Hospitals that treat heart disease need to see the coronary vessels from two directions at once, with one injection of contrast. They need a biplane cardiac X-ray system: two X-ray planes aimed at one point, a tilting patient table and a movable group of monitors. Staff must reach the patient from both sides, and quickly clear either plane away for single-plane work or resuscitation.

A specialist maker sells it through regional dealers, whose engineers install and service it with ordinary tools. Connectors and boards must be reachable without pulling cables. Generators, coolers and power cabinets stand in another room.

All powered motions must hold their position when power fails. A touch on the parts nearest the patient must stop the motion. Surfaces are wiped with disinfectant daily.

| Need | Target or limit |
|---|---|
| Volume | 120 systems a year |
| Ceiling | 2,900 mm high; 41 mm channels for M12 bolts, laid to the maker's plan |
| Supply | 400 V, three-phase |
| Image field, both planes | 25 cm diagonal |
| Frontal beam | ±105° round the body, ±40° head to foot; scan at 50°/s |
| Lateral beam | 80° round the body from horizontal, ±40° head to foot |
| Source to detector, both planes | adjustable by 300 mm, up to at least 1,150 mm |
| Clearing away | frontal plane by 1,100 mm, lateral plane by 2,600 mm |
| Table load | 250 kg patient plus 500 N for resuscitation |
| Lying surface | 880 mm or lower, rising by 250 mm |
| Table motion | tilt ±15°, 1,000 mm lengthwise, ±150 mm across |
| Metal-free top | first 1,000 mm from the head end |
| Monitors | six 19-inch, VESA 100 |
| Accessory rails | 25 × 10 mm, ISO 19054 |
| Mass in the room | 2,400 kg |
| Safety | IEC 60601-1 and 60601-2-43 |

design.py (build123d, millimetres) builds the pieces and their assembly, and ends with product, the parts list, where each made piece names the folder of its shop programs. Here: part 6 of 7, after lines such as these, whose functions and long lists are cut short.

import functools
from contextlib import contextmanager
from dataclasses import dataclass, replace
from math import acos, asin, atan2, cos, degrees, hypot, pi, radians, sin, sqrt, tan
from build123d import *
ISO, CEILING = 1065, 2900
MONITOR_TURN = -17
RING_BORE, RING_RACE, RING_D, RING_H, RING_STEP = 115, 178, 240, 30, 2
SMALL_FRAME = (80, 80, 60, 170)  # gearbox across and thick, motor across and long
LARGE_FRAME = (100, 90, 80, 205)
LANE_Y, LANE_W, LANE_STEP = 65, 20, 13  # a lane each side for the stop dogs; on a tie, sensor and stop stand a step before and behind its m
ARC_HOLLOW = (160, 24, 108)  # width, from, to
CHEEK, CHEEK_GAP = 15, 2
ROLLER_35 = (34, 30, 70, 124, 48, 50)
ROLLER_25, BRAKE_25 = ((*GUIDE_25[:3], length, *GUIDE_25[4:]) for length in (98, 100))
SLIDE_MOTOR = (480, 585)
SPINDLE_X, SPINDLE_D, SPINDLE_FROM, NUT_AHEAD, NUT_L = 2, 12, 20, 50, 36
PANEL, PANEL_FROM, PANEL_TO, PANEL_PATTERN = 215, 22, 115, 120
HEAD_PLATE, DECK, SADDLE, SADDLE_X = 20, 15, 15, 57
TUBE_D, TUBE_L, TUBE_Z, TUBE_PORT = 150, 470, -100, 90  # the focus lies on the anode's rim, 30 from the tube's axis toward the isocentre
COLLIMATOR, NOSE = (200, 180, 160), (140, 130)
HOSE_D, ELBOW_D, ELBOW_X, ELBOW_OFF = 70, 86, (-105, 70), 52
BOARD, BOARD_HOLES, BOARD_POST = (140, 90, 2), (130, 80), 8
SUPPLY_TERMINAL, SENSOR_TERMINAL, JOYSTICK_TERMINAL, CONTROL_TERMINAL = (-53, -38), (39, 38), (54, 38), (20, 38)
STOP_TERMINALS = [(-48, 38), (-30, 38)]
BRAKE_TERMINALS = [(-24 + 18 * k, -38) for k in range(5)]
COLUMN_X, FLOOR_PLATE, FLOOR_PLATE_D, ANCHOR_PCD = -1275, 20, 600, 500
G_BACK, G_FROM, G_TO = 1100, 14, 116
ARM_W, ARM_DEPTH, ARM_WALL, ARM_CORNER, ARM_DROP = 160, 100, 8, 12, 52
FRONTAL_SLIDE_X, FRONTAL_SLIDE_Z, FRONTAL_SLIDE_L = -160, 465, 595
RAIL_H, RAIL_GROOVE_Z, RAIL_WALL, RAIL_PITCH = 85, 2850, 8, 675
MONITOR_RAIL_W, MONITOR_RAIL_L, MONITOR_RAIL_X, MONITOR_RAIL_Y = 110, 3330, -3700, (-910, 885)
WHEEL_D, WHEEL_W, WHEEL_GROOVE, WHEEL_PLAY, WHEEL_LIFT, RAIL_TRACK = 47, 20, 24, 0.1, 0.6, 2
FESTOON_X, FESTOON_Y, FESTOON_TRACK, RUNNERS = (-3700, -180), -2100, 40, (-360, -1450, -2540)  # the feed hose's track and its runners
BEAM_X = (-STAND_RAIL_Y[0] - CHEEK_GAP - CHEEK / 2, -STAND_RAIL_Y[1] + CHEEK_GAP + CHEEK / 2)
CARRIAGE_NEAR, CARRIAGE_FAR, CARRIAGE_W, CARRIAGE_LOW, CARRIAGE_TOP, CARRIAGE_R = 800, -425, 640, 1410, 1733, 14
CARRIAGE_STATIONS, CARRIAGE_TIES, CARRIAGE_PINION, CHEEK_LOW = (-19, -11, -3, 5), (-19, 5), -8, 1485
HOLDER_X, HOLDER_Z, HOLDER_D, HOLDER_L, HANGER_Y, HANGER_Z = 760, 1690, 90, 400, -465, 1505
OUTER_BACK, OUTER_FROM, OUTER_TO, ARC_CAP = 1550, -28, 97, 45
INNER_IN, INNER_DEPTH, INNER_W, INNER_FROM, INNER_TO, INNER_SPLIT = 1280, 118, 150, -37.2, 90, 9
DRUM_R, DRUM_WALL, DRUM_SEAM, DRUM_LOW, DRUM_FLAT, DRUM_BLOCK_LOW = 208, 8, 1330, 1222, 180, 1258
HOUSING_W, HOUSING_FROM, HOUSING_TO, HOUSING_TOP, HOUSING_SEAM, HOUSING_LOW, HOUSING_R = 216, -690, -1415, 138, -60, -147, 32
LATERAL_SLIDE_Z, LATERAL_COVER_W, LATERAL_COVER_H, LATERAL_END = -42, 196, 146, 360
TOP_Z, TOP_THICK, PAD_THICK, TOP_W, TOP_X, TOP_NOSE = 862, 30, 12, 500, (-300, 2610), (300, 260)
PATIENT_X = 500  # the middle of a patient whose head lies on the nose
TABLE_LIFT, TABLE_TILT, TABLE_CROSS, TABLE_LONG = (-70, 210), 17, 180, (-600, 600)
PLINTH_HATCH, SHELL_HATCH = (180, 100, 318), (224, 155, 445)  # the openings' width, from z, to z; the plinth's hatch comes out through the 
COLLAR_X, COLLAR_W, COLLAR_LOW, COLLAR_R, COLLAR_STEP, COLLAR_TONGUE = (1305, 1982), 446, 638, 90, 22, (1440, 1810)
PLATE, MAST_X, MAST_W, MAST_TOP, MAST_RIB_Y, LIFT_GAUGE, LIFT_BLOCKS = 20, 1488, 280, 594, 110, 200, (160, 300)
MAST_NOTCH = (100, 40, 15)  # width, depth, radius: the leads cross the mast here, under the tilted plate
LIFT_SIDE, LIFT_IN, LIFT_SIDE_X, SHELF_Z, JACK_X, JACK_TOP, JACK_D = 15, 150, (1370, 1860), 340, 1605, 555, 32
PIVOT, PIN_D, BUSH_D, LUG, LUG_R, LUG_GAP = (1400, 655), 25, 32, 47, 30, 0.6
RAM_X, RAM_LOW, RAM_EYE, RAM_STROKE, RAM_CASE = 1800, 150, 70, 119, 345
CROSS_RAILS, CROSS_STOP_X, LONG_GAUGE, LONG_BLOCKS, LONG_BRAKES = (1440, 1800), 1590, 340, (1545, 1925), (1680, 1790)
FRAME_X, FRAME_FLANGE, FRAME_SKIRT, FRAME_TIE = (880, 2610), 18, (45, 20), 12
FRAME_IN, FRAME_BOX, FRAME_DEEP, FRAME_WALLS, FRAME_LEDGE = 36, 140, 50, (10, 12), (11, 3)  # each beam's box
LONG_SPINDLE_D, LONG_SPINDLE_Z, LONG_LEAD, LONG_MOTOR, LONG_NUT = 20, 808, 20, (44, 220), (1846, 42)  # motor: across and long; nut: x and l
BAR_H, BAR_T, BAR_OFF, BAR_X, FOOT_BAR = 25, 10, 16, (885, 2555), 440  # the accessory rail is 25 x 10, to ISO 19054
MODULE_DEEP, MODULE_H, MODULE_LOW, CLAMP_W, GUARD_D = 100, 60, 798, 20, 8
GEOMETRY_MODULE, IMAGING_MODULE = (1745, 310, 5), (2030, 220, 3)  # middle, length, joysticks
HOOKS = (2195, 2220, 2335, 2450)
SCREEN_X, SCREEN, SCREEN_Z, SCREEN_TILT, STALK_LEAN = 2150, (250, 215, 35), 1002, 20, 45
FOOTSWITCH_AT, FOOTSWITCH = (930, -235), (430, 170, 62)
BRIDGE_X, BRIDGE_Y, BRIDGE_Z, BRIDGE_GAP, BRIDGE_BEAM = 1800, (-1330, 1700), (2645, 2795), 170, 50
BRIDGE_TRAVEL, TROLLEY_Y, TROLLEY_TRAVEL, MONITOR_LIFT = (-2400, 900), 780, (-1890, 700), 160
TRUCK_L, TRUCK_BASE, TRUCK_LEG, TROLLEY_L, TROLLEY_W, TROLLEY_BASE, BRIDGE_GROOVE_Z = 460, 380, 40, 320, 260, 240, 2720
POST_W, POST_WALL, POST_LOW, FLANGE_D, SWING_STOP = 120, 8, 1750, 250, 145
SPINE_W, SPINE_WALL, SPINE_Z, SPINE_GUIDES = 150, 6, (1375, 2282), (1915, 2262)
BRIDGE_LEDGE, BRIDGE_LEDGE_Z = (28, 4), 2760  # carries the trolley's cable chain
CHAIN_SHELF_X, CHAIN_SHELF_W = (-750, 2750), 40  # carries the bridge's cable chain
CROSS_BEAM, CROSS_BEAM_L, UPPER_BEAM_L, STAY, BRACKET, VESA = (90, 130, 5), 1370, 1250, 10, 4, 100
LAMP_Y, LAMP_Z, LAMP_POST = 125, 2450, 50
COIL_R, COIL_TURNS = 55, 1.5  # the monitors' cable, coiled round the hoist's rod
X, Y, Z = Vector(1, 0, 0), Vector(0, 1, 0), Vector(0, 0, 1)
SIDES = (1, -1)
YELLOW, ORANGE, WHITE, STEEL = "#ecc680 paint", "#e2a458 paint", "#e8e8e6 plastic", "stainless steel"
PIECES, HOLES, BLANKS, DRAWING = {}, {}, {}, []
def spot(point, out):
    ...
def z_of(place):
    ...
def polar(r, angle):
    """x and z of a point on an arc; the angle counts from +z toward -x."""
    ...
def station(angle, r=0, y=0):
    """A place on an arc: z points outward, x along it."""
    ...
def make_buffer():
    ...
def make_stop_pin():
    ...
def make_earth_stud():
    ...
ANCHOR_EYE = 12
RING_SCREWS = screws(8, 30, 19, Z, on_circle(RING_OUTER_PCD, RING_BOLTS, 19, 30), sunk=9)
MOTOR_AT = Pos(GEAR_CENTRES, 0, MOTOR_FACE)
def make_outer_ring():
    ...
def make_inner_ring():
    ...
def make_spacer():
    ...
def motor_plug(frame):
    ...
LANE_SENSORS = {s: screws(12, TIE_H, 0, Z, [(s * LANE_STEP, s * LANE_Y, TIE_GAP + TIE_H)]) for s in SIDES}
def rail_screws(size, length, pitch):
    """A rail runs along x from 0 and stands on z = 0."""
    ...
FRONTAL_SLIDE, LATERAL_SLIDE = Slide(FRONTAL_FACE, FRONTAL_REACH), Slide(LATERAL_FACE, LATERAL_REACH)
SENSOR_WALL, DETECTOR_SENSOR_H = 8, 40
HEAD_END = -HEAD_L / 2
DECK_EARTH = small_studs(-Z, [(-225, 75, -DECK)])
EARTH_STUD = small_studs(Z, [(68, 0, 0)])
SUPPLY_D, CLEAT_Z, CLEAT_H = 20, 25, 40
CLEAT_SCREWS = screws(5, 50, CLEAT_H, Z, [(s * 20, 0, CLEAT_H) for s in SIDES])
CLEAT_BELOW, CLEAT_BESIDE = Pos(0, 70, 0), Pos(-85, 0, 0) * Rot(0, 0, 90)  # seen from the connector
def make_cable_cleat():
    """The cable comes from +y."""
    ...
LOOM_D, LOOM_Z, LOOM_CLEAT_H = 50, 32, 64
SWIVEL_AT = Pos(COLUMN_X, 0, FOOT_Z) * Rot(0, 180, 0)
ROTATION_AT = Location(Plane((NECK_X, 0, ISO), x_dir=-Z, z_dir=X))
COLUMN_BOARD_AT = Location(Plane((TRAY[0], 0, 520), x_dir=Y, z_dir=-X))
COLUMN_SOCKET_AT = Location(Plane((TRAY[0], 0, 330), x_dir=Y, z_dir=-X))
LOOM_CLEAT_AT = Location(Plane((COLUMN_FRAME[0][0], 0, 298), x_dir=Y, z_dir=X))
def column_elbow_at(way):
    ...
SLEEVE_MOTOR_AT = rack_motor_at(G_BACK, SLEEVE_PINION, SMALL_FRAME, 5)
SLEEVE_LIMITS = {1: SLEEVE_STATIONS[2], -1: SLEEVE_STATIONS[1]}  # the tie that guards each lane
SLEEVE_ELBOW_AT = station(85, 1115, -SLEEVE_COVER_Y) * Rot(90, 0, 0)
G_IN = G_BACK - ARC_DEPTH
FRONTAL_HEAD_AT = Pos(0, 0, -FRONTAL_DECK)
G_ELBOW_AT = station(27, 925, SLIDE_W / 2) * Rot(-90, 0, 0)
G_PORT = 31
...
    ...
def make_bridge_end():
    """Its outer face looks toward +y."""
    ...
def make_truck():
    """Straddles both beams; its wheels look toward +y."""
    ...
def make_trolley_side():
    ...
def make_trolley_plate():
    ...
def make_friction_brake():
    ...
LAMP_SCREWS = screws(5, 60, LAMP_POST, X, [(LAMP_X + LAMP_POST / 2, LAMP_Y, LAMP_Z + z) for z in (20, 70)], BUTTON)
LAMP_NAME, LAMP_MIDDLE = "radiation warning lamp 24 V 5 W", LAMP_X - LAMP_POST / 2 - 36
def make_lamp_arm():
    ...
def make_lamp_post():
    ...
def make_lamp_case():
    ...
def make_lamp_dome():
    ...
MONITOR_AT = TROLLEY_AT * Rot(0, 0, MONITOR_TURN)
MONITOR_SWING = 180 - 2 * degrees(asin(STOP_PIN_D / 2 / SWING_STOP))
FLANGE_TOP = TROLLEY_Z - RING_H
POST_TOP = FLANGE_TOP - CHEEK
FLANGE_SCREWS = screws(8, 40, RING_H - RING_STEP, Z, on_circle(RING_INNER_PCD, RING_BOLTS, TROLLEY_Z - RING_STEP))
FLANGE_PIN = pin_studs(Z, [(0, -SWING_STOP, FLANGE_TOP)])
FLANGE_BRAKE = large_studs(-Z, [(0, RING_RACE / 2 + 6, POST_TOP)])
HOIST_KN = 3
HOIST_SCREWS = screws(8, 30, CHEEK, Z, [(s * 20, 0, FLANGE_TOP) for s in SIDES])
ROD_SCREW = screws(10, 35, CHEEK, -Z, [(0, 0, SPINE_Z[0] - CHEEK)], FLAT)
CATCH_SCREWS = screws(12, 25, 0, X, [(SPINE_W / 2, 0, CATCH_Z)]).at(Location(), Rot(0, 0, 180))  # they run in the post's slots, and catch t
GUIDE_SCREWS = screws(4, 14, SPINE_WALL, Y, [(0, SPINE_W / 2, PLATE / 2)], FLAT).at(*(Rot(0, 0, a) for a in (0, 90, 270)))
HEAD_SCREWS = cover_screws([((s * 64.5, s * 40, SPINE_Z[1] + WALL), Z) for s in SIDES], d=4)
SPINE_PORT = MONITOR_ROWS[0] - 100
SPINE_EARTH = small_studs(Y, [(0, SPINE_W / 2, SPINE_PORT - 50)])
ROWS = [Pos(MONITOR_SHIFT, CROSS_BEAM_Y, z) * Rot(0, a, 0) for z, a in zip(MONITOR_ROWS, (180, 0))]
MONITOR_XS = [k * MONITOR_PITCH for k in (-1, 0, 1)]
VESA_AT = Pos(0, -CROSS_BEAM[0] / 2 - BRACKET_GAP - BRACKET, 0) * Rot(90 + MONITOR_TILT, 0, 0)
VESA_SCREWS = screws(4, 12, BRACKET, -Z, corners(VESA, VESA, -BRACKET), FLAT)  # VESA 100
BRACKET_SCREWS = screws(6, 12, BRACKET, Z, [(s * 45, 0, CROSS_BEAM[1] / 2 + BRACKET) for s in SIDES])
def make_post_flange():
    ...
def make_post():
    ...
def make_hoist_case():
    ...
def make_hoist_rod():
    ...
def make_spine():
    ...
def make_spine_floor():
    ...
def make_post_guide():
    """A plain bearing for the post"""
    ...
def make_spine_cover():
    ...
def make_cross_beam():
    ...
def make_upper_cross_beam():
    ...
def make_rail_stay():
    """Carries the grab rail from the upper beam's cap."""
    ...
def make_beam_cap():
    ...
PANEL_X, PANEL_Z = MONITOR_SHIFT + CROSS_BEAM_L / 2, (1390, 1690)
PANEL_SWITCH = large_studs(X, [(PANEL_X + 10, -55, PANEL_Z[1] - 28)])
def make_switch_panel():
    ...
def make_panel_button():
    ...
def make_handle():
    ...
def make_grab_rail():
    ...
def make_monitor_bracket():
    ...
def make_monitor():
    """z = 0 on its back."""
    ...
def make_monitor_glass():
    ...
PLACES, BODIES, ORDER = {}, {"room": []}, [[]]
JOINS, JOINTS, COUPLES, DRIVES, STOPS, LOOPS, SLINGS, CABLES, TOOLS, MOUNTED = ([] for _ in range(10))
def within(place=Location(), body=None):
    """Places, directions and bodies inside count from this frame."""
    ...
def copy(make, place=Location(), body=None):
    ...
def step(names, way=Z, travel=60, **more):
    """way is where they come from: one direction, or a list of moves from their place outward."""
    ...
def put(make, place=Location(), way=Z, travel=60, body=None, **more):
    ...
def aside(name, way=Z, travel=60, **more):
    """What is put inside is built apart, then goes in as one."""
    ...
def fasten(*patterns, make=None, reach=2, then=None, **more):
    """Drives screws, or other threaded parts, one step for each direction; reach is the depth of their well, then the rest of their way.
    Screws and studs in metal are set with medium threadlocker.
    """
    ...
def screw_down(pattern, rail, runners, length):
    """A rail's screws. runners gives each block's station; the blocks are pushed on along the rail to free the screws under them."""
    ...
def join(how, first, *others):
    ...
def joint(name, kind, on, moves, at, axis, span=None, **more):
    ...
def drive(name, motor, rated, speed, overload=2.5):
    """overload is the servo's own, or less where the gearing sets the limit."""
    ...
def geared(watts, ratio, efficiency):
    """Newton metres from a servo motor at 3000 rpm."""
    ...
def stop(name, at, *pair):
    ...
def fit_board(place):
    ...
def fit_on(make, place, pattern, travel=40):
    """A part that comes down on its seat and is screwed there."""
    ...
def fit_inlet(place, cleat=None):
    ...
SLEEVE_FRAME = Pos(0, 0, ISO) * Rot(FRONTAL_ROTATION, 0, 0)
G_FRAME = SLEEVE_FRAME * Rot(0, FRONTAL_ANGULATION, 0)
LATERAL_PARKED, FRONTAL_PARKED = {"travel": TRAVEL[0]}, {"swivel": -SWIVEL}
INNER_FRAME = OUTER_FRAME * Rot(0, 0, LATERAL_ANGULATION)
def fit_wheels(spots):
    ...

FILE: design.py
def fit_guides(pair, rail, runner, body, way, brakes=()):
    """Both rails with their blocks and brakes; gives the first rail with its own."""
    units = []
    for place in pair.rails:
        kinds = [(runner, x) for x in pair.stations] + [(make_rail_brake, x - place.position.X) for x in brakes]
        runners = {copy(make, place * Pos(x, 0, 0), body): x for make, x in kinds}
        units.append([copy(rail, place), *runners])
        step(units[-1], way)
        screw_down(rail_screws(pair.size, pair.length, pair.pitch), place, runners, max(pair.size[3], BRAKE_25[3]))
    return units[0]


def fit_pin(make, place, travel):
    with within(place):
        put(make, travel=travel)
        fasten(PIN_SCREWS, reach=travel)


def put_hatched(make, frame, place, travel):
    """A cover, with its hatch's frame glued in from the inside."""
    with aside(make.name, Z, travel):
        cover = put(make)
        join("glue", cover, put(frame, place, -z_of(place), 40))
    return cover


def fit_hatch(make, gasket, place, size):
    with within(place):
        with aside(make.name, Z, 20):
            lid = put(make)
            join("glue", lid, put(gasket, way=-Z, travel=10))
        fasten(lid_screws(size))


def build_table():
    MOUNTED.append(floor := put(make_table_floor_plate))
    mast = put(make_mast)
    ribs = [put(make_mast_rib, Pos(0, s * MAST_RIB_Y, 0), -X) for s in SIDES]
    join("weld", floor, mast, *ribs)
    join("weld", mast, *ribs)
    fit_board(TABLE_BOARD_AT)
    fit_inlet(TABLE_SOCKET_AT, CLEAT_BELOW)
    lift_guide = fit_guides(LIFT_GUIDES, make_lift_rail, make_guide_block, "lift", X)
    buffers = fasten(*LIFT_BUFFERS, make=make_buffer)
    step(jack := [copy(make_jack_case), copy(make_jack_spindle, body="jack spindle"), copy(make_jack_nut, body="lift")])
    fasten(JACK_SCREWS)
    lug_at = lambda x, y, z, turn=0: Pos(x, y, z) * Rot(0, turn, 0)
    with within(body="lift"):
        with aside("lift frame", Z, MAST_TOP):
            plate, shelf = put(make_lift_plate), put(make_lift_shelf, way=X)
            sides = [put(make_lift_side, Pos(0, (s - 1) * (LIFT_IN + LIFT_SIDE / 2), 0), Y * s) for s in SIDES]
            beam = put(make_ram_beam, way=X, travel=150)
            join("weld", plate, shelf)
            for s, cheek in zip(SIDES, sides):
                join("weld", cheek, plate, shelf, beam)
                join("weld", beam, put(make_lug, lug_at(RAM_X, s * (RAM_EYE + LIFT_SIDE) / 2, RAM_LOW, -90), X, 150))
        fasten(LIFT_GUIDES.block_screws, reach=LIFT_SIDE_X[1] - LIFT_X)
        fasten(JACK_NUT_SCREWS)
        with within(Pos(RAM_X, 0, RAM_LOW)):
            step(ram := [copy(make_ram_case, body="ram"), copy(make_ram_rod, body="ram rod")], X, 150)
        fit_pin(make_ram_pin, lug_at(RAM_X, -(RAM_EYE + LIFT_SIDE) / 2, RAM_LOW, -90) * LUG_PIN, LIFT_OUT + RAM_GRIP)
    plinth = put_hatched(make_plinth, make_plinth_frame, PLINTH_HATCH_AT, 700)
    join("press", plinth, put(make_grommet, PLINTH_PORT * Pos(0, 0, -0.3), -X, 10))
    fasten(PLINTH_SCREWS)
    fit_hatch(make_plinth_hatch, make_plinth_gasket, PLINTH_HATCH_AT, PLINTH_HATCH)
    joint("table lift", "slide", "room", "lift", (MAST_X + ROLLER_35[4] / 2, 0, sum(LIFT_BLOCKS) / 2), Z, list(TABLE_LIFT), after=LATERAL_PARKED)
    joint("jack spindle", "hinge", "room", "jack spindle", (JACK_X, 0, 60), Z)
    COUPLES.append({"follows": "jack spindle", "drive": "table lift", "ratio": -360 / 10, "between": jack[1:], "unit": True})
    drive("table lift", jack, geared(500, 16 * 2 * pi / 0.01, 0.65), 30, 1.5)
    stop("table lift", TABLE_LIFT[0], plate, buffers[0])
    stop("table lift", TABLE_LIFT[1], lift_guide[2], buffers[1])
    with within(body="lift"):
        put_hatched(make_table_shell, make_shell_frame, SHELL_HATCH_AT, 600)
        rim = put(make_shell_rim, Location(CROWN), travel=300)
        fasten(CROWN_SCREWS)
        fit_hatch(make_shell_hatch, make_shell_gasket, SHELL_HATCH_AT, SHELL_HATCH)

    with within(body="tilt"):
        with aside("tilt plate", Z, 100):
            plate = put(make_tilt_plate)
            ears = [put(make_pivot_lug, lug_at(PIVOT[0], s * (LIFT_IN - LIFT_SIDE / 2 - LUG_GAP), PIVOT[1]), -Z) for s in SIDES]
            forks = [put(make_lug, lug_at(RAM_X, s * (RAM_EYE + LIFT_SIDE) / 2, PIVOT[1]), -Z) for s in SIDES]
            join("weld", plate, *ears, *forks)
            for s, ear in zip(SIDES, ears):
                join("press", ear, put(make_pivot_bush, spot((PIVOT[0], s * (LIFT_IN - LIFT_SIDE - LUG_GAP), PIVOT[1]), Y * s), Y * s, 20))
        with within(body="lift"):
            for place in PIVOT_PINS:
                fit_pin(make_pivot_pin, place, 100)
        fit_pin(make_ram_pin, lug_at(RAM_X, -(RAM_EYE + LIFT_SIDE) / 2, PIVOT[1]) * LUG_PIN, COLLAR_W / 2 + RAM_GRIP)
        hoops = [put(make_bellows_hoop, place, Y * s, COLLAR_W / 2) for s, place in zip(SIDES, (Location(), HOOP_TURN))]
        for place in HOOP_SCREWS.spots:
            put(make_spacer, place * Pos(0, 0, -HOOP_SCREWS.grip), Y * place.position.Y / abs(place.position.Y))
        fasten(HOOP_SCREWS)
        ORDER[-1].append({"put": [bellows := copy(make_bellows, body="lift")], "in_place": "opened"})  # wrapped round, and shut at its seam
        join("glue", bellows, rim, *hoops)  # by hook-and-loop tape at both ends, so that it comes off
        put(make_collar, travel=100)
        fasten(COLLAR_SCREWS)
        fit_guides(CROSS_GUIDES, make_cross_rail, make_cross_block, "cross float", Z)
        buffer, = fasten(CROSS_BUFFER, make=make_buffer)
    joint("table tilt", "hinge", "lift", "tilt", (PIVOT[0], 0, PIVOT[1]), Y, [-TABLE_TILT, TABLE_TILT], after={**LATERAL_PARKED, **FRONTAL_PARKED, "table lift": TABLE_LIFT[1]})
    joint("ram", "hinge", "lift", "ram", (RAM_X, 0, RAM_LOW), Y)
    joint("ram stroke", "slide", "ram", "ram rod", (RAM_X, 0, RAM_LOW + RAM_PISTON), Z, [-RAM_STROKE, RAM_STROKE], holds_by=ram)
    LOOPS.append({"between": ["ram rod", "tilt"], "at": [RAM_X, 0, PIVOT[1]], "axis": [0, 1, 0]})
    SLINGS.append([bellows, "lift", "tilt"])
    drive("table tilt", ram, RAM_KN * (RAM_X - PIVOT[0]), 2, 1)
    for s in SIDES:
        stop("ram stroke", s * RAM_STROKE, *ram)

    with aside("float", Z, 80):
        with within(body="long float"):
            beams = [put(make_far_frame_beam), put(make_near_frame_beam)]
            for s, place in zip(SIDES, (Location(), FRAME_TURN)):
                join("weld", put(make_frame_tie, place, X * s), *beams)
            fasten(TIE_EARTH, make=make_earth_stud)
            step(screw := [copy(make_long_motor), copy(make_long_spindle, body="long spindle"), copy(make_long_nut, body="cross float"), copy(make_long_bearing)])
            fasten(LONG_END_SCREWS, LONG_END_SCREWS.at(FRAME_TURN))
            long_guide = fit_guides(LONG_GUIDES, make_long_rail, make_long_block, "cross float", -Z, LONG_BRAKES)
            buffers = fasten(LONG_GUIDES.buffers, make=make_buffer)
        with within(body="cross float"):
            with aside("cross plate", -Z):
                deck = put(make_cross_plate)
                magnet = fit_on(make_cross_magnet, CROSS_MAGNET_AT, MAGNET_SCREWS)
                join("press", deck, put(make_edge_grommet, Pos(*CABLE_WAY, CROSS_TOP), travel=30))
                pins = fasten(CROSS_PINS, make=make_stop_pin)
            fasten(LONG_GUIDES.block_screws, BRAKE_SCREWS, LONG_NUT_SCREWS)
            put(make_float_cover, way=-Z, travel=80)
            fasten(FLARE_SCREWS)
    with within(body="cross float"):
        fasten(CROSS_GUIDES.block_screws)
    joint("table cross", "slide", "tilt", "cross float", (sum(CROSS_RAILS) / 2, 0, TILT_TOP + 18), Y, [-TABLE_CROSS, TABLE_CROSS], holds_by=[magnet, plate], after=LATERAL_PARKED)
    joint("table long", "slide", "cross float", "long float", (sum(LONG_BLOCKS) / 2, 0, CROSS_TOP + 18), X, list(TABLE_LONG))
    joint("long spindle", "hinge", "long float", "long spindle", (FRAME_X[0] + LONG_MOTOR[1], 0, LONG_SPINDLE_Z), X)
    COUPLES.append({"follows": "long spindle", "drive": "table long", "ratio": 360 / LONG_LEAD, "between": screw[1:3], "unit": True})
    drive("table long", screw, geared(150, 12 * 2 * pi / (LONG_LEAD / 1000), 0.8), 80)
    for k in (0, 1):
        stop("table cross", -SIDES[k] * TABLE_CROSS, pins[k], buffer)
        stop("table long", TABLE_LONG[1 - k], long_guide[1 + k], buffers[k])

    with within(body="long float"):
        top = put(make_tabletop)
        fasten(TOP_SCREWS)
        join("rests", top, put(make_mattress))
        TOOLS.append({"on": top, "at": [PATIENT_X, 0, TOP_Z], "payload_kg": 250})
        for s in (*SIDE_BAR_SCREWS.spots, *FOOT_BAR_SCREWS.spots):
            put(make_bar_post, s * Pos(0, 0, -BAR_T - BAR_OFF), z_of(s), 20)
        put(make_side_bar, way=Y)
        put(make_side_bar, Pos(0, 0, 2 * BAR_Z) * Rot(180, 0, 0), -Y)
        put(make_foot_bar, way=X)
        fasten(SIDE_BAR_SCREWS, FOOT_BAR_SCREWS)
        for module, base, cover in ((GEOMETRY_MODULE, make_geometry_base, make_geometry_cover), (IMAGING_MODULE, make_imaging_base, make_imaging_cover)):
            with within(Pos(module[0], 0, 0)):
                with aside(base.name, X, BAR_X[1] - module[0] + module[1]):
                    put(base)
                    clamps = [put(make_rail_clamp, place, -Z) for place in module_clamps(module)]
                    fasten(TONGUE_SCREWS.at(*module_clamps(module)))
                    row, stops = module_keys(module)
                    step([copy(make_float_knob if stops and not k else make_joystick, place) for k, place in enumerate(row)] + [copy(make_stop_button, place) for place in stops])
                    fasten(KEY_SCREWS.at(*row, *stops))
                    put(cover, travel=2 * MODULE_H)
                    fasten(module_screws(module))
                    for clamp, place in zip(clamps, module_clamps(module)):
                        join("glue", clamp, put(make_guard, place, -Y, 130))
                fasten(CLAMP_SCREW.at(*module_clamps(module)))
        for x in HOOKS:
            put(make_cable_hook, Pos(x, 0, 0), [Y * -1, Z * -40])
        fasten(HOOK_SCREWS.at(*(Pos(x, 0, 0) for x in HOOKS)))
        with within(Pos(SCREEN_X, 0, 0) * Rot(0, 0, 180)):
            with aside("touchscreen", -X, BAR_X[1] - SCREEN_X + 40):
                put(make_rail_clamp)
                foot = put(make_stalk_foot)
                join("weld", foot, put(make_screen_stalk))
                fasten(TONGUE_SCREWS)
                step([copy(make_touchscreen), copy(make_touchscreen_glass)], Y)
                fasten(SCREEN_SCREWS)
            fasten(CLAMP_SCREW)

def build_monitors():
    for middle in MONITOR_RAIL_MIDDLES:
        far = put(make_monitor_rail, Pos(middle, MONITOR_RAIL_Y[1], 0), -Z)
        MOUNTED.extend([far, put(make_monitor_rail, Pos(middle, MONITOR_RAIL_Y[0], 0) * Rot(0, 0, 180), -Z)])
    MOUNTED.append(put(make_chain_trough, way=-Z))
    with aside("bridge", X, 1500), within(body="bridge"):
        beams = [put(make_bridge_beam, place) for place in BRIDGE_BEAMS]
        for place in TRUCKS:
            with within(place):
                join("weld", put(make_truck, travel=150), *beams)
        join("weld", put(make_lamp_arm, way=-X), beams[1], put(make_lamp_post, way=-X))
        for place in TRUCKS:
            with within(place):
                wheels = fit_wheels(TRUCK_WHEELS)
                brake, = fasten(TRUCK_BRAKE, make=make_friction_brake)
        fasten(CHAIN_DRIVER, make=make_chain_driver)
        step([copy(make_lamp_case), copy(make_lamp_dome, Pos(LAMP_MIDDLE, LAMP_Y, LAMP_Z))], -X)
        fasten(LAMP_SCREWS)
        with aside("trolley", Y, BRIDGE_Y[1] - TROLLEY_Y + TROLLEY_L), within(body="trolley"):
            with within(TROLLEY_AT):
                plate = put(make_trolley_plate)
                fixed_pin, = fasten(TROLLEY_PIN, make=make_stop_pin)
            for place in TROLLEY_SIDES[::-1]:
                with within(place):
                    join("weld", plate, put(make_trolley_side))
                    trolley_wheels = fit_wheels(TROLLEY_WHEELS)
                    trolley_brake, = fasten(TROLLEY_BRAKE, make=make_friction_brake)
            fit_on(make_cable_cleat, TROLLEY_SIDES[0] * TROLLEY_CLEAT_AT, CLEAT_SCREWS)
        trolley_buffers = fasten(TROLLEY_BUFFERS.at(BRIDGE_BEAMS[0]), make=make_buffer, reach=WHEEL_GROOVE + 10, then=[Z * -120])
        with within(BRIDGE_ENDS[0]):
            put(make_bridge_end, way=Y)
        with within(BRIDGE_ENDS[1]), aside("bridge end", Y):
            put(make_bridge_end)
            fit_inlet(BRIDGE_SOCKET_AT)
        fasten(BRIDGE_END_SCREWS.at(*BRIDGE_ENDS))
    buffers = fasten(BRIDGE_BUFFERS, make=make_buffer)
    joint("monitor bridge", "slide", "room", "bridge", (BRIDGE_X, 0, RAIL_GROOVE_Z), X, list(BRIDGE_TRAVEL), holds_by=[brake, far], after={**LATERAL_PARKED, "monitor trolley": TROLLEY_TRAVEL[1]})
    joint("monitor trolley", "slide", "bridge", "trolley", (BRIDGE_X, TROLLEY_Y, BRIDGE_GROOVE_Z), Y, list(TROLLEY_TRAVEL), holds_by=[trolley_brake, beams[0]])
    for k in (0, 1):
        stop("monitor bridge", BRIDGE_TRAVEL[k], wheels[1 - k], buffers[k])
        stop("monitor trolley", TROLLEY_TRAVEL[k], trolley_wheels[k], trolley_buffers[k])

    with within(MONITOR_AT, "post"):
        with aside("post", -Z, 80):
            join("weld", put(make_post_flange), put(make_post, way=-Z))
            step(hoist := [copy(make_hoist_case), copy(make_hoist_rod, body="monitors")], -Z, POST_TOP - POST_LOW + 10)
            fasten(HOIST_SCREWS)
            step(ring := [copy(make_outer_ring, Rot(0, 0, -MONITOR_TURN) * POST_SWIVEL_AT, "trolley"), copy(make_inner_ring, POST_SWIVEL_AT)])
            fasten(FLANGE_SCREWS)
            pin, = fasten(FLANGE_PIN, make=make_stop_pin)
            brake, = fasten(FLANGE_BRAKE, make=make_friction_brake)
    with within(TROLLEY_AT * POST_SWIVEL_AT, "trolley"):
        fasten(RING_SCREWS, reach=CHEEK + 6)
    swing = [round(s * MONITOR_SWING - MONITOR_TURN, 1) for s in (-1, 1)]
    joint("monitor swivel", "hinge", "trolley", "post", (BRIDGE_X, TROLLEY_Y, TROLLEY_Z - RING_H / 2), Z, swing, holds_by=[brake, ring[0]])
    for at in swing:
        stop("monitor swivel", at, pin, fixed_pin)

    with within(MONITOR_AT, "monitors"):
        with aside("monitor frame", -Z, SPINE_Z[1] - SPINE_Z[0] + 20):
            spine = put(make_spine)
            join("weld", spine, put(make_spine_floor, way=-Z), *(beams := [put(make, row, -Y) for make, row in zip((make_cross_beam, make_upper_cross_beam), ROWS)]))
            join("weld", beams[0], put(make_beam_cap, ROWS[0], -X))
            stays = []
            for s in SIDES:
                end = ROWS[1] * Rot(0, 90 - 90 * s, 0)
                join("weld", cap := put(make_beam_cap, end * Pos((UPPER_BEAM_L - CROSS_BEAM_L) / 2, 0, 0), X * s), beams[1])
                stays.append(put(make_rail_stay, end, X * s))
                join("weld", cap, stays[-1])
            join("weld", beams[0], panel := put(make_switch_panel, way=X))
            join("weld", put(make_grab_rail, way=-Y), beams[0], *stays)
            join("weld", panel, put(make_handle, way=X))
            fasten(PANEL_SWITCH, make=make_panel_button)
            fasten(SPINE_EARTH, make=make_earth_stud)
            for z in SPINE_GUIDES:
                put(make_post_guide, Pos(0, 0, z), travel=SPINE_Z[1] - z + 10)
                fasten(GUIDE_SCREWS.at(Pos(0, 0, z)))
            put(make_spine_cover, travel=100)
            fasten(HEAD_SCREWS)
        fasten(ROD_SCREW, CATCH_SCREWS)
        for k, row in enumerate(ROWS):
            for x in MONITOR_XS:
                with within(row * Pos(x, 0, 0)):
                    with aside(f"monitor {k} {x:+}", -Y, 120):
                        step([copy(make_monitor, VESA_AT), copy(make_monitor_glass, VESA_AT)])
                        put(make_monitor_bracket, way=Y)
                        fasten(VESA_SCREWS.at(VESA_AT))
                    fasten(BRACKET_SCREWS, reach=12, then=[X * 260, Y * 150] if k and not x else None)
    joint("monitor lift", "slide", "post", "monitors", (BRIDGE_X, TROLLEY_Y, SPINE_GUIDES[0]), Z, [-MONITOR_LIFT, MONITOR_LIFT])
    drive("monitor lift", hoist, 1000 * HOIST_KN, 15, 1)
    for s in SIDES:
        stop("monitor lift", s * MONITOR_LIFT, *hoist)


# ======================================================================================================================
# Hoses and cables
# ======================================================================================================================

HOSE, LEAD, EARTH, OIL = "#8b8b8b plastic", "black rubber", "#9bb52c plastic", "#34507a plastic"


def on(body, frame, *points):
    return [(body, (frame * Pos(Vector(p))).position) for p in points]


def cable(d, finish, *runs):
    """A cable through these points; each one's direction lies between those to its neighbours."""
    bodies, points = zip(*(stop for run in runs for stop in run))
    legs = [(b - a).normalized() for a, b in zip(points, points[1:])]
    ways = [(a + b).normalized() for a, b in zip(legs[:1] + legs, legs + legs[-1:])]
    CABLES.append({"d": d, "finish": finish, "through": [[body, [round(c, 1) for c in p], [round(c, 3) for c in w]] for body, p, w in zip(bodies, points, ways)]})


def round_arc(r, y, *angles):
    return [station(a, r, y).position for a in angles]


def out_of_elbow(body, place):
    return on(body, place, (-65, 0, ELBOW_OFF), (ELBOW_X[0] - 35, 0, ELBOW_OFF))


def from_port(body, place, x=0, y=0):
    """Out of an elbow's barrel and down through its port."""
    return on(body, place, (x - 22, y, ELBOW_OFF - 6), (x, y, 20), (x, y, -12))


def in_hose(hose, x, y):
    """A lead's way through a hose, off its middle."""
    legs = [(b[1] - a[1]).normalized() for a, b in zip(hose, hose[1:])]
    across, way = legs[0].cross(X).normalized(), []
    for (body, p), leg in zip(hose, legs + legs[-1:]):
        across = (across - leg * across.dot(leg)).normalized()
        way.append((body, p + across * x + leg.cross(across) * y))
    return way


def to_board(body, place, *runs):
    for x, y in (SUPPLY_TERMINAL, CONTROL_TERMINAL, SENSOR_TERMINAL, JOYSTICK_TERMINAL, *STOP_TERMINALS, *BRAKE_TERMINALS):
        cable(4, LEAD, *runs, on(body, place, (x, y, 35), (x, y, BOARD_POST + BOARD[2])))


def from_socket(body, place, x=0):
    return on(body, place, (x, 0, 45), (x, 0, 62))


def into_cleat(body, place, end):
    """The supply cable through its cleat, to the connector at end."""
    return on(body, place, (0, 22, CLEAT_Z), (0, -12, CLEAT_Z), (0, -end, CLEAT_Z))


def earth_lead(body, place):
    cable(4, EARTH, from_socket(body, place, 34), on(body, place, (60, 0, 52), EARTH_STUD.spots[0].position + Z * 12))


def to_sensor(body, tie, lane):
    return on(body, tie * LANE_SENSORS[lane].spots[0], (0, 0, 28), (0, 0, 12))


def to_coupling(body, place, s):
    return on(body, place, (HEAD_END - 40, s * 15, -ARM_DROP + 10), (HEAD_END + HEAD_PLATE, s * 15, -ARM_DROP + 8), (-TUBE_L / 2 + 25, s * 24, TUBE_Z + 42), (-TUBE_L / 2 + 60, s * 25, TUBE_Z + 38))


def to_plug(body, place, frame, lead=20):
    return on(body, place, motor_plug(frame) - X * lead, motor_plug(frame))


def to_tube(body, place, s):
    return on(body, place, (HEAD_END - 40, s * 11, -ARM_DROP - 5), (HEAD_END + HEAD_PLATE, s * 12, -ARM_DROP - 12), (-TUBE_L / 2 + 15, s * 22, TUBE_Z + 4), (-TUBE_L / 2 + 35, s * 24, TUBE_Z))


def to_stator(body, place):
    return on(body, place, (HEAD_END - 40, 0, -ARM_DROP - 22), (HEAD_END + HEAD_PLATE, 0, -ARM_DROP - 26), (-240, 0, TUBE_Z - 32), (60 - TUBE_L / 2, 0, TUBE_Z - 45))


def earth_tube(body, place, *runs):
    """An earth lead of its own to the deck's stud, and on to the tube's housing."""
    stud = DECK_EARTH.spots[0].position - Z * 12
    cable(6, EARTH, *runs, on(body, place, (HEAD_END - 40, 22, -ARM_DROP), (HEAD_END + HEAD_PLATE, 24, -ARM_DROP), (stud.X - 15, stud.Y - 15, stud.Z - 22), stud))
    cable(6, EARTH, on(body, place, stud, (stud.X + 10, stud.Y - 8, stud.Z - 30), (60 - TUBE_L / 2, 48, TUBE_Z + 24)))


def to_hood(body, place, *runs):
    """The leads of the collimator and of its collision sensor."""
    way = on(body, place, (HEAD_END - 40, 0, -ARM_DROP + 14), (HEAD_END + 30, 0, -ARM_DROP + 14), (-200, 0, -21), (-150, 0, -19), (-140, 0, 0), (-130, 0, 30))
    cable(6, LEAD, *runs, way, on(body, place, (-COLLIMATOR[0] / 2, 0, 45)))
    cable(4, LEAD, *runs, way, on(body, place, (-116, 0, 100), (-110, 0, COLLIMATOR[2] + 10), (8 - COLLIMATOR[0] / 2, 0, COLLIMATOR[2] + 25)))


def to_detector(body, place, x, *runs):
    """The leads of the panel and of its collision sensor, from the back plate's hole at x."""
    edge = (PANEL + SENSOR_WALL) / 2 * x / abs(x)
    cable(6, LEAD, *runs, on(body, place, (x, 0, PANEL_TO), (x, 0, PANEL_FROM + 60)))
    cable(4, LEAD, *runs, on(body, place, (x, 0, PANEL_TO - 5), (edge, 0, PANEL_FROM + 68), (edge, 0, PANEL_FROM + DETECTOR_SENSOR_H)))


def lay_floor_stand():
    here = Location()
    near, far, sleeve_elbow, g_elbow = column_elbow_at(-1), column_elbow_at(1), SLEEVE_FRAME * SLEEVE_ELBOW_AT, G_FRAME * G_ELBOW_AT
    near_hose = [*out_of_elbow("column", near), *on("column", here, (-1490, -312, 400), (-1440, -330, 245), (-1320, -335, 200), (-1200, -318, 335)),
                 *on("sleeve", here, (-1150, -285, 690)), *out_of_elbow("sleeve", sleeve_elbow)[::-1]]
    far_hose = [*out_of_elbow("column", far), *on("column", here, (-1440, 345, 350), (-1270, 375, 150), (-1050, 320, 50), (-890, 255, 40), (-815, 250, 115), (-900, 285, 215), (-1080, 305, 320), (-1210, 300, 560)),
                *on("G-arm", here, (-1215, 275, 860), (-1175, 275, 1110), (-1055, 320, 1315), (-895, 320, 1415)), *out_of_elbow("G-arm", g_elbow)[::-1]]
    for hose in (near_hose, far_hose):
        cable(HOSE_D, HOSE, hose)
    socket = lambda x: from_socket("column", COLUMN_SOCKET_AT, x)
    cable(SUPPLY_D, LEAD, on("room", here, (COLUMN_X, 36, 0), (COLUMN_X, 36, 95)), on("column", here, (COLUMN_X - 15, 65, 190), (-1400, 80, 200), (-1490, 55, 160), (-1550, 12, 170)), into_cleat("column", COLUMN_SOCKET_AT * CLEAT_BELOW, 49))
    earth_lead("column", COLUMN_SOCKET_AT)
    cable(10, LEAD, socket(-30), on("column", here, (-1600, -40, 390), (-1545, -40, 420), (-1350, -40, 380), (-1170, -10, 215)), to_plug("column", SWIVEL_AT * MOTOR_AT, SMALL_FRAME))
    cable(12, LEAD, socket(25), on("column", here, (-1600, 65, 420), (-1575, 70, 570)), to_plug("column", ROTATION_AT * MOTOR_AT * Rot(0, 0, 180), LARGE_FRAME, 35))
    to_board("column", COLUMN_BOARD_AT, socket(10), on("column", here, (-1600, 20, 440)))

    def up_column(s, elbow, hose, x, y, start=None):
        start = start or on("column", COLUMN_SOCKET_AT, (s * 40, y / 2, 30), (s * 85, y - 30, 32))
        rise = on("column", here, (-1565, s * 135, 520), (-1545 + y, s * 158, 680), (-1508, s * 168, 741 + x))
        return start + rise + from_port("column", elbow, x, y)[::-1] + in_hose(hose, x, y)

    # The tube's cables and hoses come unbroken from the floor duct, and twist between the swivel's bore and their cleat
    loom = [*on("room", here, (COLUMN_X, -18, 0), (COLUMN_X, -22, 85)), *on("column", here, (-1290, -68, 165), (-1350, -80, 225), (-1440, -45, 228)),
            *on("column", LOOM_CLEAT_AT, (0, -25, LOOM_Z), (0, 25, LOOM_Z)), *on("column", here, (-1505, 15, 390), (-1545, 40, 422), (-1575, 90, 450))]
    lead = lambda x, y: up_column(-1, near, near_hose, x, y) + from_port("sleeve", sleeve_elbow, x, y)
    cable(10, LEAD, lead(0, 13), on("sleeve", SLEEVE_FRAME, *round_arc(1133, -100, 85), *round_arc(1150, -50, 82.5), *round_arc(1160, 45, 80)), to_plug("sleeve", SLEEVE_FRAME * SLEEVE_MOTOR_AT, SMALL_FRAME, 30))
    for s in SIDES:
        over = [*round_arc(1150, -40, 84.5), *round_arc(1168, 30, 83)] if s > 0 else [*round_arc(1162, -80, 80), *round_arc(1170, -70, 72, 64)]
        cable(5, LEAD, lead(8 * s, 16), on("sleeve", SLEEVE_FRAME, *round_arc(1136, -100, 85), *over), to_sensor("sleeve", SLEEVE_FRAME * station(SLEEVE_LIMITS[s], G_BACK), s))

    arm = [arm_line() @ t for t in (0, 0.25, 0.7)]
    lead = lambda x, y: up_column(1, far, far_hose, x, y) + from_port("G-arm", g_elbow, x, y)
    hollow, head = G_BACK - sum(ARC_HOLLOW[1:]) / 2, G_FRAME * FRONTAL_HEAD_AT
    down_arc = lambda y, on_by=0: on("G-arm", G_FRAME, *round_arc(940, y + 12, G_PORT - 1.5 + on_by), *round_arc(G_IN + 8, y, G_PORT + on_by), *round_arc(hollow - 16 * on_by, y, G_PORT + 4 + on_by, *range(45, G_TO, 16)), *(p + Y * y for p in arm))
    unbroken = lambda x, y: up_column(1, far, far_hose, x, y, in_hose(loom, x, y)) + from_port("G-arm", g_elbow, x, y)
    for s in SIDES:
        cable(16, LEAD, unbroken(0, s * 10), down_arc(s * 13), to_tube("G-arm", head, s))
        cable(8, OIL, unbroken(13, s * 11), down_arc(s * 6, 0.55), to_coupling("G-arm", head, s))
    cable(6, LEAD, unbroken(-11, 13), down_arc(5, -0.5), to_stator("G-arm", head))
    earth_tube("G-arm", head, unbroken(-11, -13), down_arc(-5, -0.5))
    to_hood("G-arm", head, lead(14, 0), down_arc(0))
    cable(8, LEAD, lead(-14, 4), on("G-arm", G_FRAME, (-405, 35, 828), (-330, 15, 845), (-215, -10, 890), (-196, -8, 960), (-192, 0, 1010), (FRONTAL_SLIDE_X + SPINDLE_X - 20, 0, 1030)))
    port, (x, y, z) = FRONTAL_SLIDE_Z + FRONTAL_SLIDE.middle + 20, FRONTAL_ANCHOR.spots[0].position + X * ANCHOR_EYE
    fixed = on("G-arm", G_FRAME, (-410, 35, 805), (-300, y, 795), (x - 8, y, z + 50), (x, y, z + 12), (x, y, z - 12), (x, y, z - 60), (x + 24, y, z - 84))
    moving = on("frontal detector", G_FRAME, (x + 48, y, z - 60), (x + 48, y, port - 22), (-160, y, port), (-130, 2, port), (-97, 0, port - 40), (-95, 0, 520))
    to_detector("frontal detector", G_FRAME * FRONTAL_DETECTOR_AT, -95, lead(-14, -6), fixed, moving)


def lay_ceiling_stand():
    here, elbow, head = Location(), INNER_FRAME * LATERAL_ELBOW_AT, INNER_FRAME * LATERAL_HEAD_AT
    carriage = lambda *points: on("carriage", LATERAL_FRAME, *points)
    mouth, saddle = Vector(HOLDER_X, HOLDER_FACE - HOLDER_L, HOLDER_Z), lambda x: Vector(x, FESTOON_Y, RUNNER_HOSE_Z)
    feed = on("room", here, saddle(END_CLAMP_X - 90) + Z * 5, saddle(END_CLAMP_X - 40), saddle(END_CLAMP_X + 50))
    plugged = on("room", CEILING_SOCKET_AT, (0, 0, 45), (8, 0, 70), (70, 0, CEILING - RUNNER_HOSE_Z))
    duct = lambda x, y: on("room", CEILING_SOCKET_AT, (y - 200, x, 0), (y - 170, x, 75), (-60, x, CEILING - RUNNER_HOSE_Z + 10))
    for k, x in reversed(list(enumerate(RUNNERS))):
        feed += on(f"runner {k}", here, saddle(x - 545) - Z * 90, saddle(x - 50), saddle(x + 50))
    feed += [*on("runner 0", here, (-170, -1980, 2815), (-240, -1800, 2800)), *on("carriage", here, (-450, -1530, 2785), (-640, -1260, 2772), (-820, -1040, 2760), (-860, -860, 2756)), *carriage(mouth - Y * 40, mouth + Y * 5)]
    # 2.9 m of hose, for a way of 2.4 m at the arcs' ends: one bight before the balancer's sling, and one behind the tube arm
    sling = Vector(-540, -780, 2480)
    loop = [*on("carriage", LATERAL_FRAME * HOLDER_PORT, (0, 0, 0), (0, 0, 25)), *on("carriage", here, (-815, -775, 2560), (-852, -785, 2350), (-785, -800, 2175), (-655, -815, 2105), (-545, -830, 2215), (-505, -835, 2380), sling),
            *on("outer arc", here, (-575, -690, 2430), (-570, -630, 2270), (-625, -570, 2030)),
            *on("inner arc", here, (-665, -555, 1760), (-635, -590, 1560), (-555, -690, 1490), (-495, -795, 1580), (-480, -835, 1770)), *out_of_elbow("inner arc", elbow)[::-1]]
    cable(3, STEEL, carriage(REEL_EYE), on("carriage", here, sling + Z * HOSE_D / 2))
    for hose in (feed, loop):
        cable(HOSE_D, HOSE, hose)
    socket = lambda x: from_socket("carriage", LATERAL_FRAME * CARRIAGE_SOCKET_AT, x)
    cable(SUPPLY_D, LEAD, on("room", CEILING_SOCKET_AT, (0, 190, 0), (0, 130, CLEAT_Z), (0, 70, CLEAT_Z), (0, 21, CLEAT_Z)))
    cable(SUPPLY_D, LEAD, plugged, feed, carriage(mouth + Y * 120, (HOLDER_X - 8, -CARRIAGE_W / 2, HOLDER_Z), (700, -80, 1690), (BEAM_X[0], 0, 1690), (540, 40, 1696)), into_cleat("carriage", LATERAL_FRAME * CARRIAGE_SOCKET_AT * CLEAT_BESIDE, 45))
    earth_lead("carriage", LATERAL_FRAME * CARRIAGE_SOCKET_AT)
    to_board("carriage", LATERAL_FRAME * CARRIAGE_BOARD_AT, socket(-25), carriage((400, 180, 1740), (0, 190, 1750), (-200, 200, 1735)))
    cable(10, LEAD, socket(0), carriage((400, 170, 1700), (0, -100, 1700), (-230, -230, 1690)), to_plug("carriage", LATERAL_FRAME * TRAVEL_MOTOR_AT, SMALL_FRAME, 45))
    cable(12, LEAD, socket(20), carriage((380, 200, 1720), (0, 70, 1715), (-110, 67, 1670)), to_plug("carriage", LATERAL_FRAME * ARC_MOTOR_AT, LARGE_FRAME, 45))
    for s in SIDES:
        cable(5, LEAD, socket(26 * s), carriage((455, 150, 1680), (470, s * LANE_Y, 1620)), to_sensor("carriage", LATERAL_FRAME * station(CARRIAGE_TIES[0], OUTER_BACK), s))

    inner, middle = lambda *points: on("inner arc", INNER_FRAME, *points), INNER_IN + INNER_DEPTH / 2
    through = lambda x, y: in_hose(feed + loop, x, y) + from_port("inner arc", elbow, x, y)
    lead, unbroken = lambda x, y: plugged + through(x, y), lambda x, y: duct(x, y) + through(x, y)
    down_arm = lambda y, on_by=0: inner(*round_arc(middle, y - 15, -30), *round_arc(middle - 10, y, ARM_PORT + 1 + on_by), *round_arc(INNER_IN, y, ARM_PORT + on_by), (TUBE_ARM_X + 40 - 25 * on_by, y, 900))
    for s in SIDES:
        cable(16, LEAD, unbroken(s * 10, 0), down_arm(s * 13), to_tube("inner arc", head, s))
        cable(8, OIL, unbroken(s * 11, 13), down_arm(s * 6, 0.5), to_coupling("inner arc", head, s))
    cable(6, LEAD, unbroken(13, -12), down_arm(5, -0.5), to_stator("inner arc", head))
    earth_tube("inner arc", head, unbroken(-13, -12), down_arm(-5, -0.5))
    to_hood("inner arc", head, lead(0, 14), down_arm(0))
    up_arc = lambda y: inner(*round_arc(middle, y - 10, -24), *round_arc(middle - 10, y, -12), (DRUM_FLAT + 10, y, 1305))
    cable(10, LEAD, lead(0, -14), up_arc(-12), inner((130, -60, 1295), (45, -112, 1278)), to_plug("inner arc", INNER_FRAME * HUB_SWIVEL_AT * MOTOR_AT, SMALL_FRAME, 35))
    over = lambda y: inner((120, y, 1302), (0, y, 1311), (-120, y, 1302), (-DRUM_FLAT - 10, y, 1310), *round_arc(middle, y, *range(15, 85, 13)), *(station(HOUSING_PORT, INNER_IN + up, y).position for up in (25, -8)))
    cable(8, LEAD, lead(-14, -4), up_arc(2), over(-6), inner((-1272, -6, 35), (-1276, -6, 8), (-1285, -4, -14), (-1285, 0, -30), (HOUSING_FROM - SLIDE_MOTOR[1], 0, LATERAL_SLIDE_Z + SPINDLE_X)))
    x, y, z = (LATERAL_SLIDE_AT * CARRIAGE_ANCHOR.spots[0]).position + Z * ANCHOR_EYE
    eye = (ARC_ANCHOR.spots[0] * Pos(0, 0, ANCHOR_EYE)).position
    fixed = inner((eye.X + 2, 20, eye.Z + 27), eye + Z * 10, eye - Z * 10, (eye.X + 20, -y, z), (eye.X + 60, -y, z), (x + 115, -y, z))
    moving = on("lateral detector", INNER_FRAME, (x + 142, 0, z), (x + 115, y, z), (x + 12, y, z), (x - 12, y, z), (x - 32, y, z + 22), (x - 10, y, z + 48), (-800, 0, 90), (-500, 0, 100))
    to_detector("lateral detector", INNER_FRAME * LATERAL_DETECTOR_AT, 100, lead(14, -4), up_arc(14), over(6), fixed, moving)

def lay_table():
    here, white = Location(), "#e8e8e6 plastic"
    socket = lambda x: from_socket("room", TABLE_SOCKET_AT, x)
    cable(SUPPLY_D, LEAD, on("room", here, (1408, 0, 0), (1436, 0, 40)), into_cleat("room", TABLE_SOCKET_AT * CLEAT_BELOW, 49))
    earth_lead("room", TABLE_SOCKET_AT)
    to_board("room", TABLE_BOARD_AT, socket(10), on("room", here, (1400, 20, 210)))
    cable(10, LEAD, socket(30), on("room", here, (1398, 62, 280), (1430, 15, 415), (1485, 8, 418), (1512, 28, 360), (1512, 40, 110), (1550, 60, 52), (1660, 85, 110), (JACK_X + 80, 37, 190)))
    # From the mast's notch the leads hang in a bight that is long enough for the lift
    notch = MAST_TOP - MAST_NOTCH[1] + 14
    bight = lambda y: on("room", here, (1390, y, 300), (1400, y, 480), (1430, 0.6 * y, notch - 10), (MAST_X - PLATE / 2, y / 2, notch)) + on("lift", here, (1560, 0.8 * y, 570), (1600, y, 440), (1650, y, 410), (1695, y, 450))
    cable(12, LEAD, socket(-10), bight(60), on("ram", here, (1750, RAM_MOTOR_Y, 470), (RAM_X - 8, RAM_MOTOR_Y, 430), (RAM_X, RAM_MOTOR_Y, RAM_LOW + 230)))
    rise = bight(-60) + on("tilt", here, (1760, -75, 570), (1880, -60, 610), (*CABLE_WAY, TILT_Z - 20))
    deck = on("cross float", here, (*CABLE_WAY, CROSS_Z - 5), (*CABLE_WAY, CROSS_TOP))
    lane, z, port = FRAME_IN - 6, FRAME_LOW + FRAME_LEDGE[1] + 4.5, FRAME_PORT.position
    float_at = lambda *points: on("long float", here, *points)
    loop = deck + on("cross float", here, (CABLE_WAY[0] + 20, 16, z), *((x, lane, z) for x in (1965, 1990, 2190, 2210)), (2210 + lane, 0, z)) + float_at(*((x, -lane, z) for x in (2210, 2190, port.X + 65, port.X + 45)))
    cable(7, LEAD, socket(-20), rise, loop, float_at(*((FRAME_X[0] + LONG_MOTOR[1] + x, -lane, z) for x in (70, 45)), (FRAME_X[0] + LONG_MOTOR[1], -15, z + 4)))
    hollow = float_at((port.X + 12, -26, port.Z - 4), port, (port.X + 15, -70, port.Z), *((port.X + x, TIE_PORT.position.Y, port.Z) for x in (60, 90)), *((TIE_PORT * Pos(0, 0, out)).position for out in (-40, 2)))
    cable(4, EARTH, socket(34), rise, loop, hollow, float_at(TIE_EARTH.spots[0].position + Vector(22, -16, 0), TIE_EARTH.spots[0].position + X * 12))
    hook_y, hook_z, foot = -TOP_W / 2 - 16, FRAME_Z - 42, float_at((FRAME_X[1] + 32, TIE_PORT.position.Y - 8, FRAME_LOW), (FRAME_X[1], -120, FRAME_LOW - 14))
    under = lambda module: (module[0] + module[1] / 2 - 55, MODULE_Y + 30, MODULE_LOW)
    below = lambda module: Vector(under(module)) - Z * 22
    cable(8, white, socket(-30), rise, loop, hollow, foot, float_at((2545, hook_y + 20, 765), *((x, hook_y, hook_z) for x in HOOKS[::-1]), (2140, -300, 762), below(IMAGING_MODULE), under(IMAGING_MODULE)))
    cable(6, white, float_at(under(IMAGING_MODULE), below(IMAGING_MODULE), (1965, MODULE_Y + 30, 764), below(GEOMETRY_MODULE), under(GEOMETRY_MODULE)))
    for module in (GEOMETRY_MODULE, IMAGING_MODULE):
        port, z = Vector(under(module)), MODULE_LOW + MODULE_BASE + 10
        for at in (place.position + X * module[0] for keys in module_keys(module) for place in keys):
            behind = [(x, MODULE_Y + 36, z) for x in (port.X - 8, port.X - 16, at.X + 18, at.X + 10)] * (at.X < port.X - 35)
            cable(3, LEAD, float_at(port, (port.X, port.Y, z - 6), *behind, (at.X, at.Y + KEY_D / 2, z)))
    cable(6, white, foot, float_at((2560, 0, 770), (2400, 270, 775), (SCREEN_X + 60, 300, 772), (SCREEN_X - 40, 300, 775), (SCREEN_X - 40, 345, 860), (SCREEN_X - STALK_LEAN - 30, 320, SCREEN_Z - 10), (SCREEN_X - STALK_LEAN - 20, 305, SCREEN_Z + 10)))
    under_plate = lambda s: on("cross float", here, (*CABLE_WAY, CROSS_Z - 8), (1870, s * 55, CROSS_Z - 7), (1760, s * 66, CROSS_Z - 7))
    for x, s in ((x, s) for x in LONG_BRAKES for s in SIDES):
        (way_x, way_y), flank = BRAKE_WAY, (LONG_GAUGE + BRAKE_25[2]) / 2
        up = [(way_x, s * 110, CROSS_Z - 7), (way_x, s * (way_y - 12), CROSS_Z - 8), (way_x, s * way_y, CROSS_Z + 2), (way_x, s * way_y, CROSS_TOP), ((x + 2 * way_x) / 3, s * (way_y - 2), CROSS_TOP + 9), (x, s * flank, CROSS_TOP + 9)]
        cable(5, LEAD, under_plate(s), on("cross float", here, *up))
    cable(5, LEAD, under_plate(1), on("cross float", here, (CROSS_MAGNET_AT.position.X, MAGNET[1] / 2, CROSS_Z - 10)))
    cable(6, white, on("room", here, (FOOTSWITCH_AT[0] + 130, FOOTSWITCH_AT[1] + FOOTSWITCH[1] / 2, 12), (1075, -60, 3), (1180, 100, 3), *((PLINTH_PORT * Pos(0, 0, out)).position for out in (40, 16, -10)), (1340, 80, 55)), socket(20)[::-1])


def lay_monitors():
    here, frame = Location(), lambda *points: on("monitors", MONITOR_AT, *points)
    far = BRIDGE_ENDS[1] * BRIDGE_SOCKET_AT
    y, low, eye = CHAIN_Y + CHAIN_SHELF_W / 2, RAIL_LOW + 2 + CHAIN_D / 2 + 0.5, CHAIN_DRIVER.spots[0].position + Z * DRIVER_EYE
    middle, bend, r = BRIDGE_X + sum(BRIDGE_TRAVEL) / 2, 530, (eye.Z - low) / 2
    trough = on("room", here, (middle + 160, y + 70, CEILING), (middle + 120, y + 35, low + 50), (middle + 60, y, low + 25), (middle, y, low), (middle - 60, y, low), (bend + 40, y, low), (bend, y, low), (bend - r, y, low + r))
    towed = on("bridge", here, (bend, y, eye.Z), (bend + 40, y, eye.Z), (eye.X - 90, y, eye.Z), (eye.X - 30, y, eye.Z), eye - Y * 12, eye + Y * 12, (eye.X - 10, eye.Y + 55, eye.Z - 45), (BRIDGE_X + 30, eye.Y + 110, BRIDGE_Z[1] - 20))
    cable(CHAIN_D, LEAD, trough, towed, on("bridge", BRIDGE_ENDS[1], (15, -110, BRIDGE_Z[1] - 25), (0, -40, BRIDGE_Z[1] - 45), (0, -30, BRIDGE_Z[0] + 66)))
    earth_lead("bridge", far)
    ledge, z, bend = BRIDGE_GAP / 2 - BRIDGE_LEDGE[0] / 2, BRIDGE_LEDGE_Z + BRIDGE_LEDGE[1] + SUPPLY_D / 2 + 0.5, -215
    fixed = on("bridge", here, (BRIDGE_X - 30, 1560, z - 25), *((BRIDGE_X - ledge, y, z) for y in (1450, 1380, bend + 60, bend)), (BRIDGE_X, bend - ledge, z))
    moving = on("trolley", here, *((BRIDGE_X + ledge, y, z) for y in (bend, bend + 60, TROLLEY_Y - 120, TROLLEY_Y - 50))) + on("trolley", TROLLEY_SIDES[0] * TROLLEY_CLEAT_AT, (-20, 42, CLEAT_Z - 3), (0, 12, CLEAT_Z), (0, -12, CLEAT_Z))
    to_post = lambda x, y: from_socket("bridge", far, x) + fixed + moving + on("trolley", TROLLEY_AT, (20, y / 2 + 25, 2680)) + on("post", MONITOR_AT, (0, y, FLANGE_TOP + 15), (0, y, POST_TOP - 30))
    cable(6, LEAD, to_post(-20, -36), on("post", MONITOR_AT, (0, -34, POST_TOP - 90), (0, -22, POST_TOP - 110)))
    port = SPINE_PORT
    # Under the post the cable's coil opens and shuts with the lift
    count, top = round(6 * COIL_TURNS), POST_LOW - 30
    coil = [(*polar(COIL_R, -90 - 60 * k), top + (port + 15 - top) * k / count) for k in range(count + 1)]
    cable(SUPPLY_D, LEAD, to_post(10, 37), on("post", MONITOR_AT, (0, 37, POST_LOW + 60), (28, 34, POST_LOW), *coil[:2]), frame(*coil[2:], (-22, 38, port + 4), (-1, 68, port), (0, 110, port)))
    cable(4, EARTH, frame((0, 110, port), (0, 115, port - 35), SPINE_EARTH.spots[0].position + Y * 12))
    for row, up in zip(ROWS, (-1, 1)):
        for x in MONITOR_XS:
            plug = (row * Pos(x, 0, 0) * VESA_AT * Pos(90 * up, -95, 0)).position
            way = 1 if plug.X > 0 else -1
            cable(8, LEAD, frame((0, 110, port), (way * 70, 110, port + 30), (way * 110, 60, port + 60), (way * 110, 0, plug.Z), (way * max(abs(plug.X), 100), -90, plug.Z), plug))
    cable(5, LEAD, frame((0, 110, port), (120, 80, port + 100), (500, -50, PANEL_Z[1] - 28), (PANEL_X - 5, -55, PANEL_Z[1] - 28)))
    flank, low = -BRIDGE_HALF - 8, BRIDGE_Z[0] + 15
    round_end = on("bridge", BRIDGE_ENDS[1], (20, -45, BRIDGE_Z[1] - 45), (8, -10, BRIDGE_Z[1] - 48), (8, CHEEK + 5, BRIDGE_Z[1] - 48), (-40, 30, low + 50), (flank - 10, 25, low), (flank - 5, -40, low))
    cable(5, LEAD, from_socket("bridge", far, 30), round_end, on("bridge", here, *((BRIDGE_X + flank, y, low) for y in (1580, 1400, MONITOR_RAIL_Y[1], LAMP_Y + 250, LAMP_Y + 150)), (LAMP_MIDDLE, LAMP_Y + 30, low - 10), (LAMP_MIDDLE, LAMP_Y, LAMP_Z + 170)))


def lay_cables():
    lay_floor_stand()
    lay_ceiling_stand()
    lay_table()
    lay_monitors()


def copies(name):
    part = PIECES[name]()
    return [place * part for place in PLACES[name]]
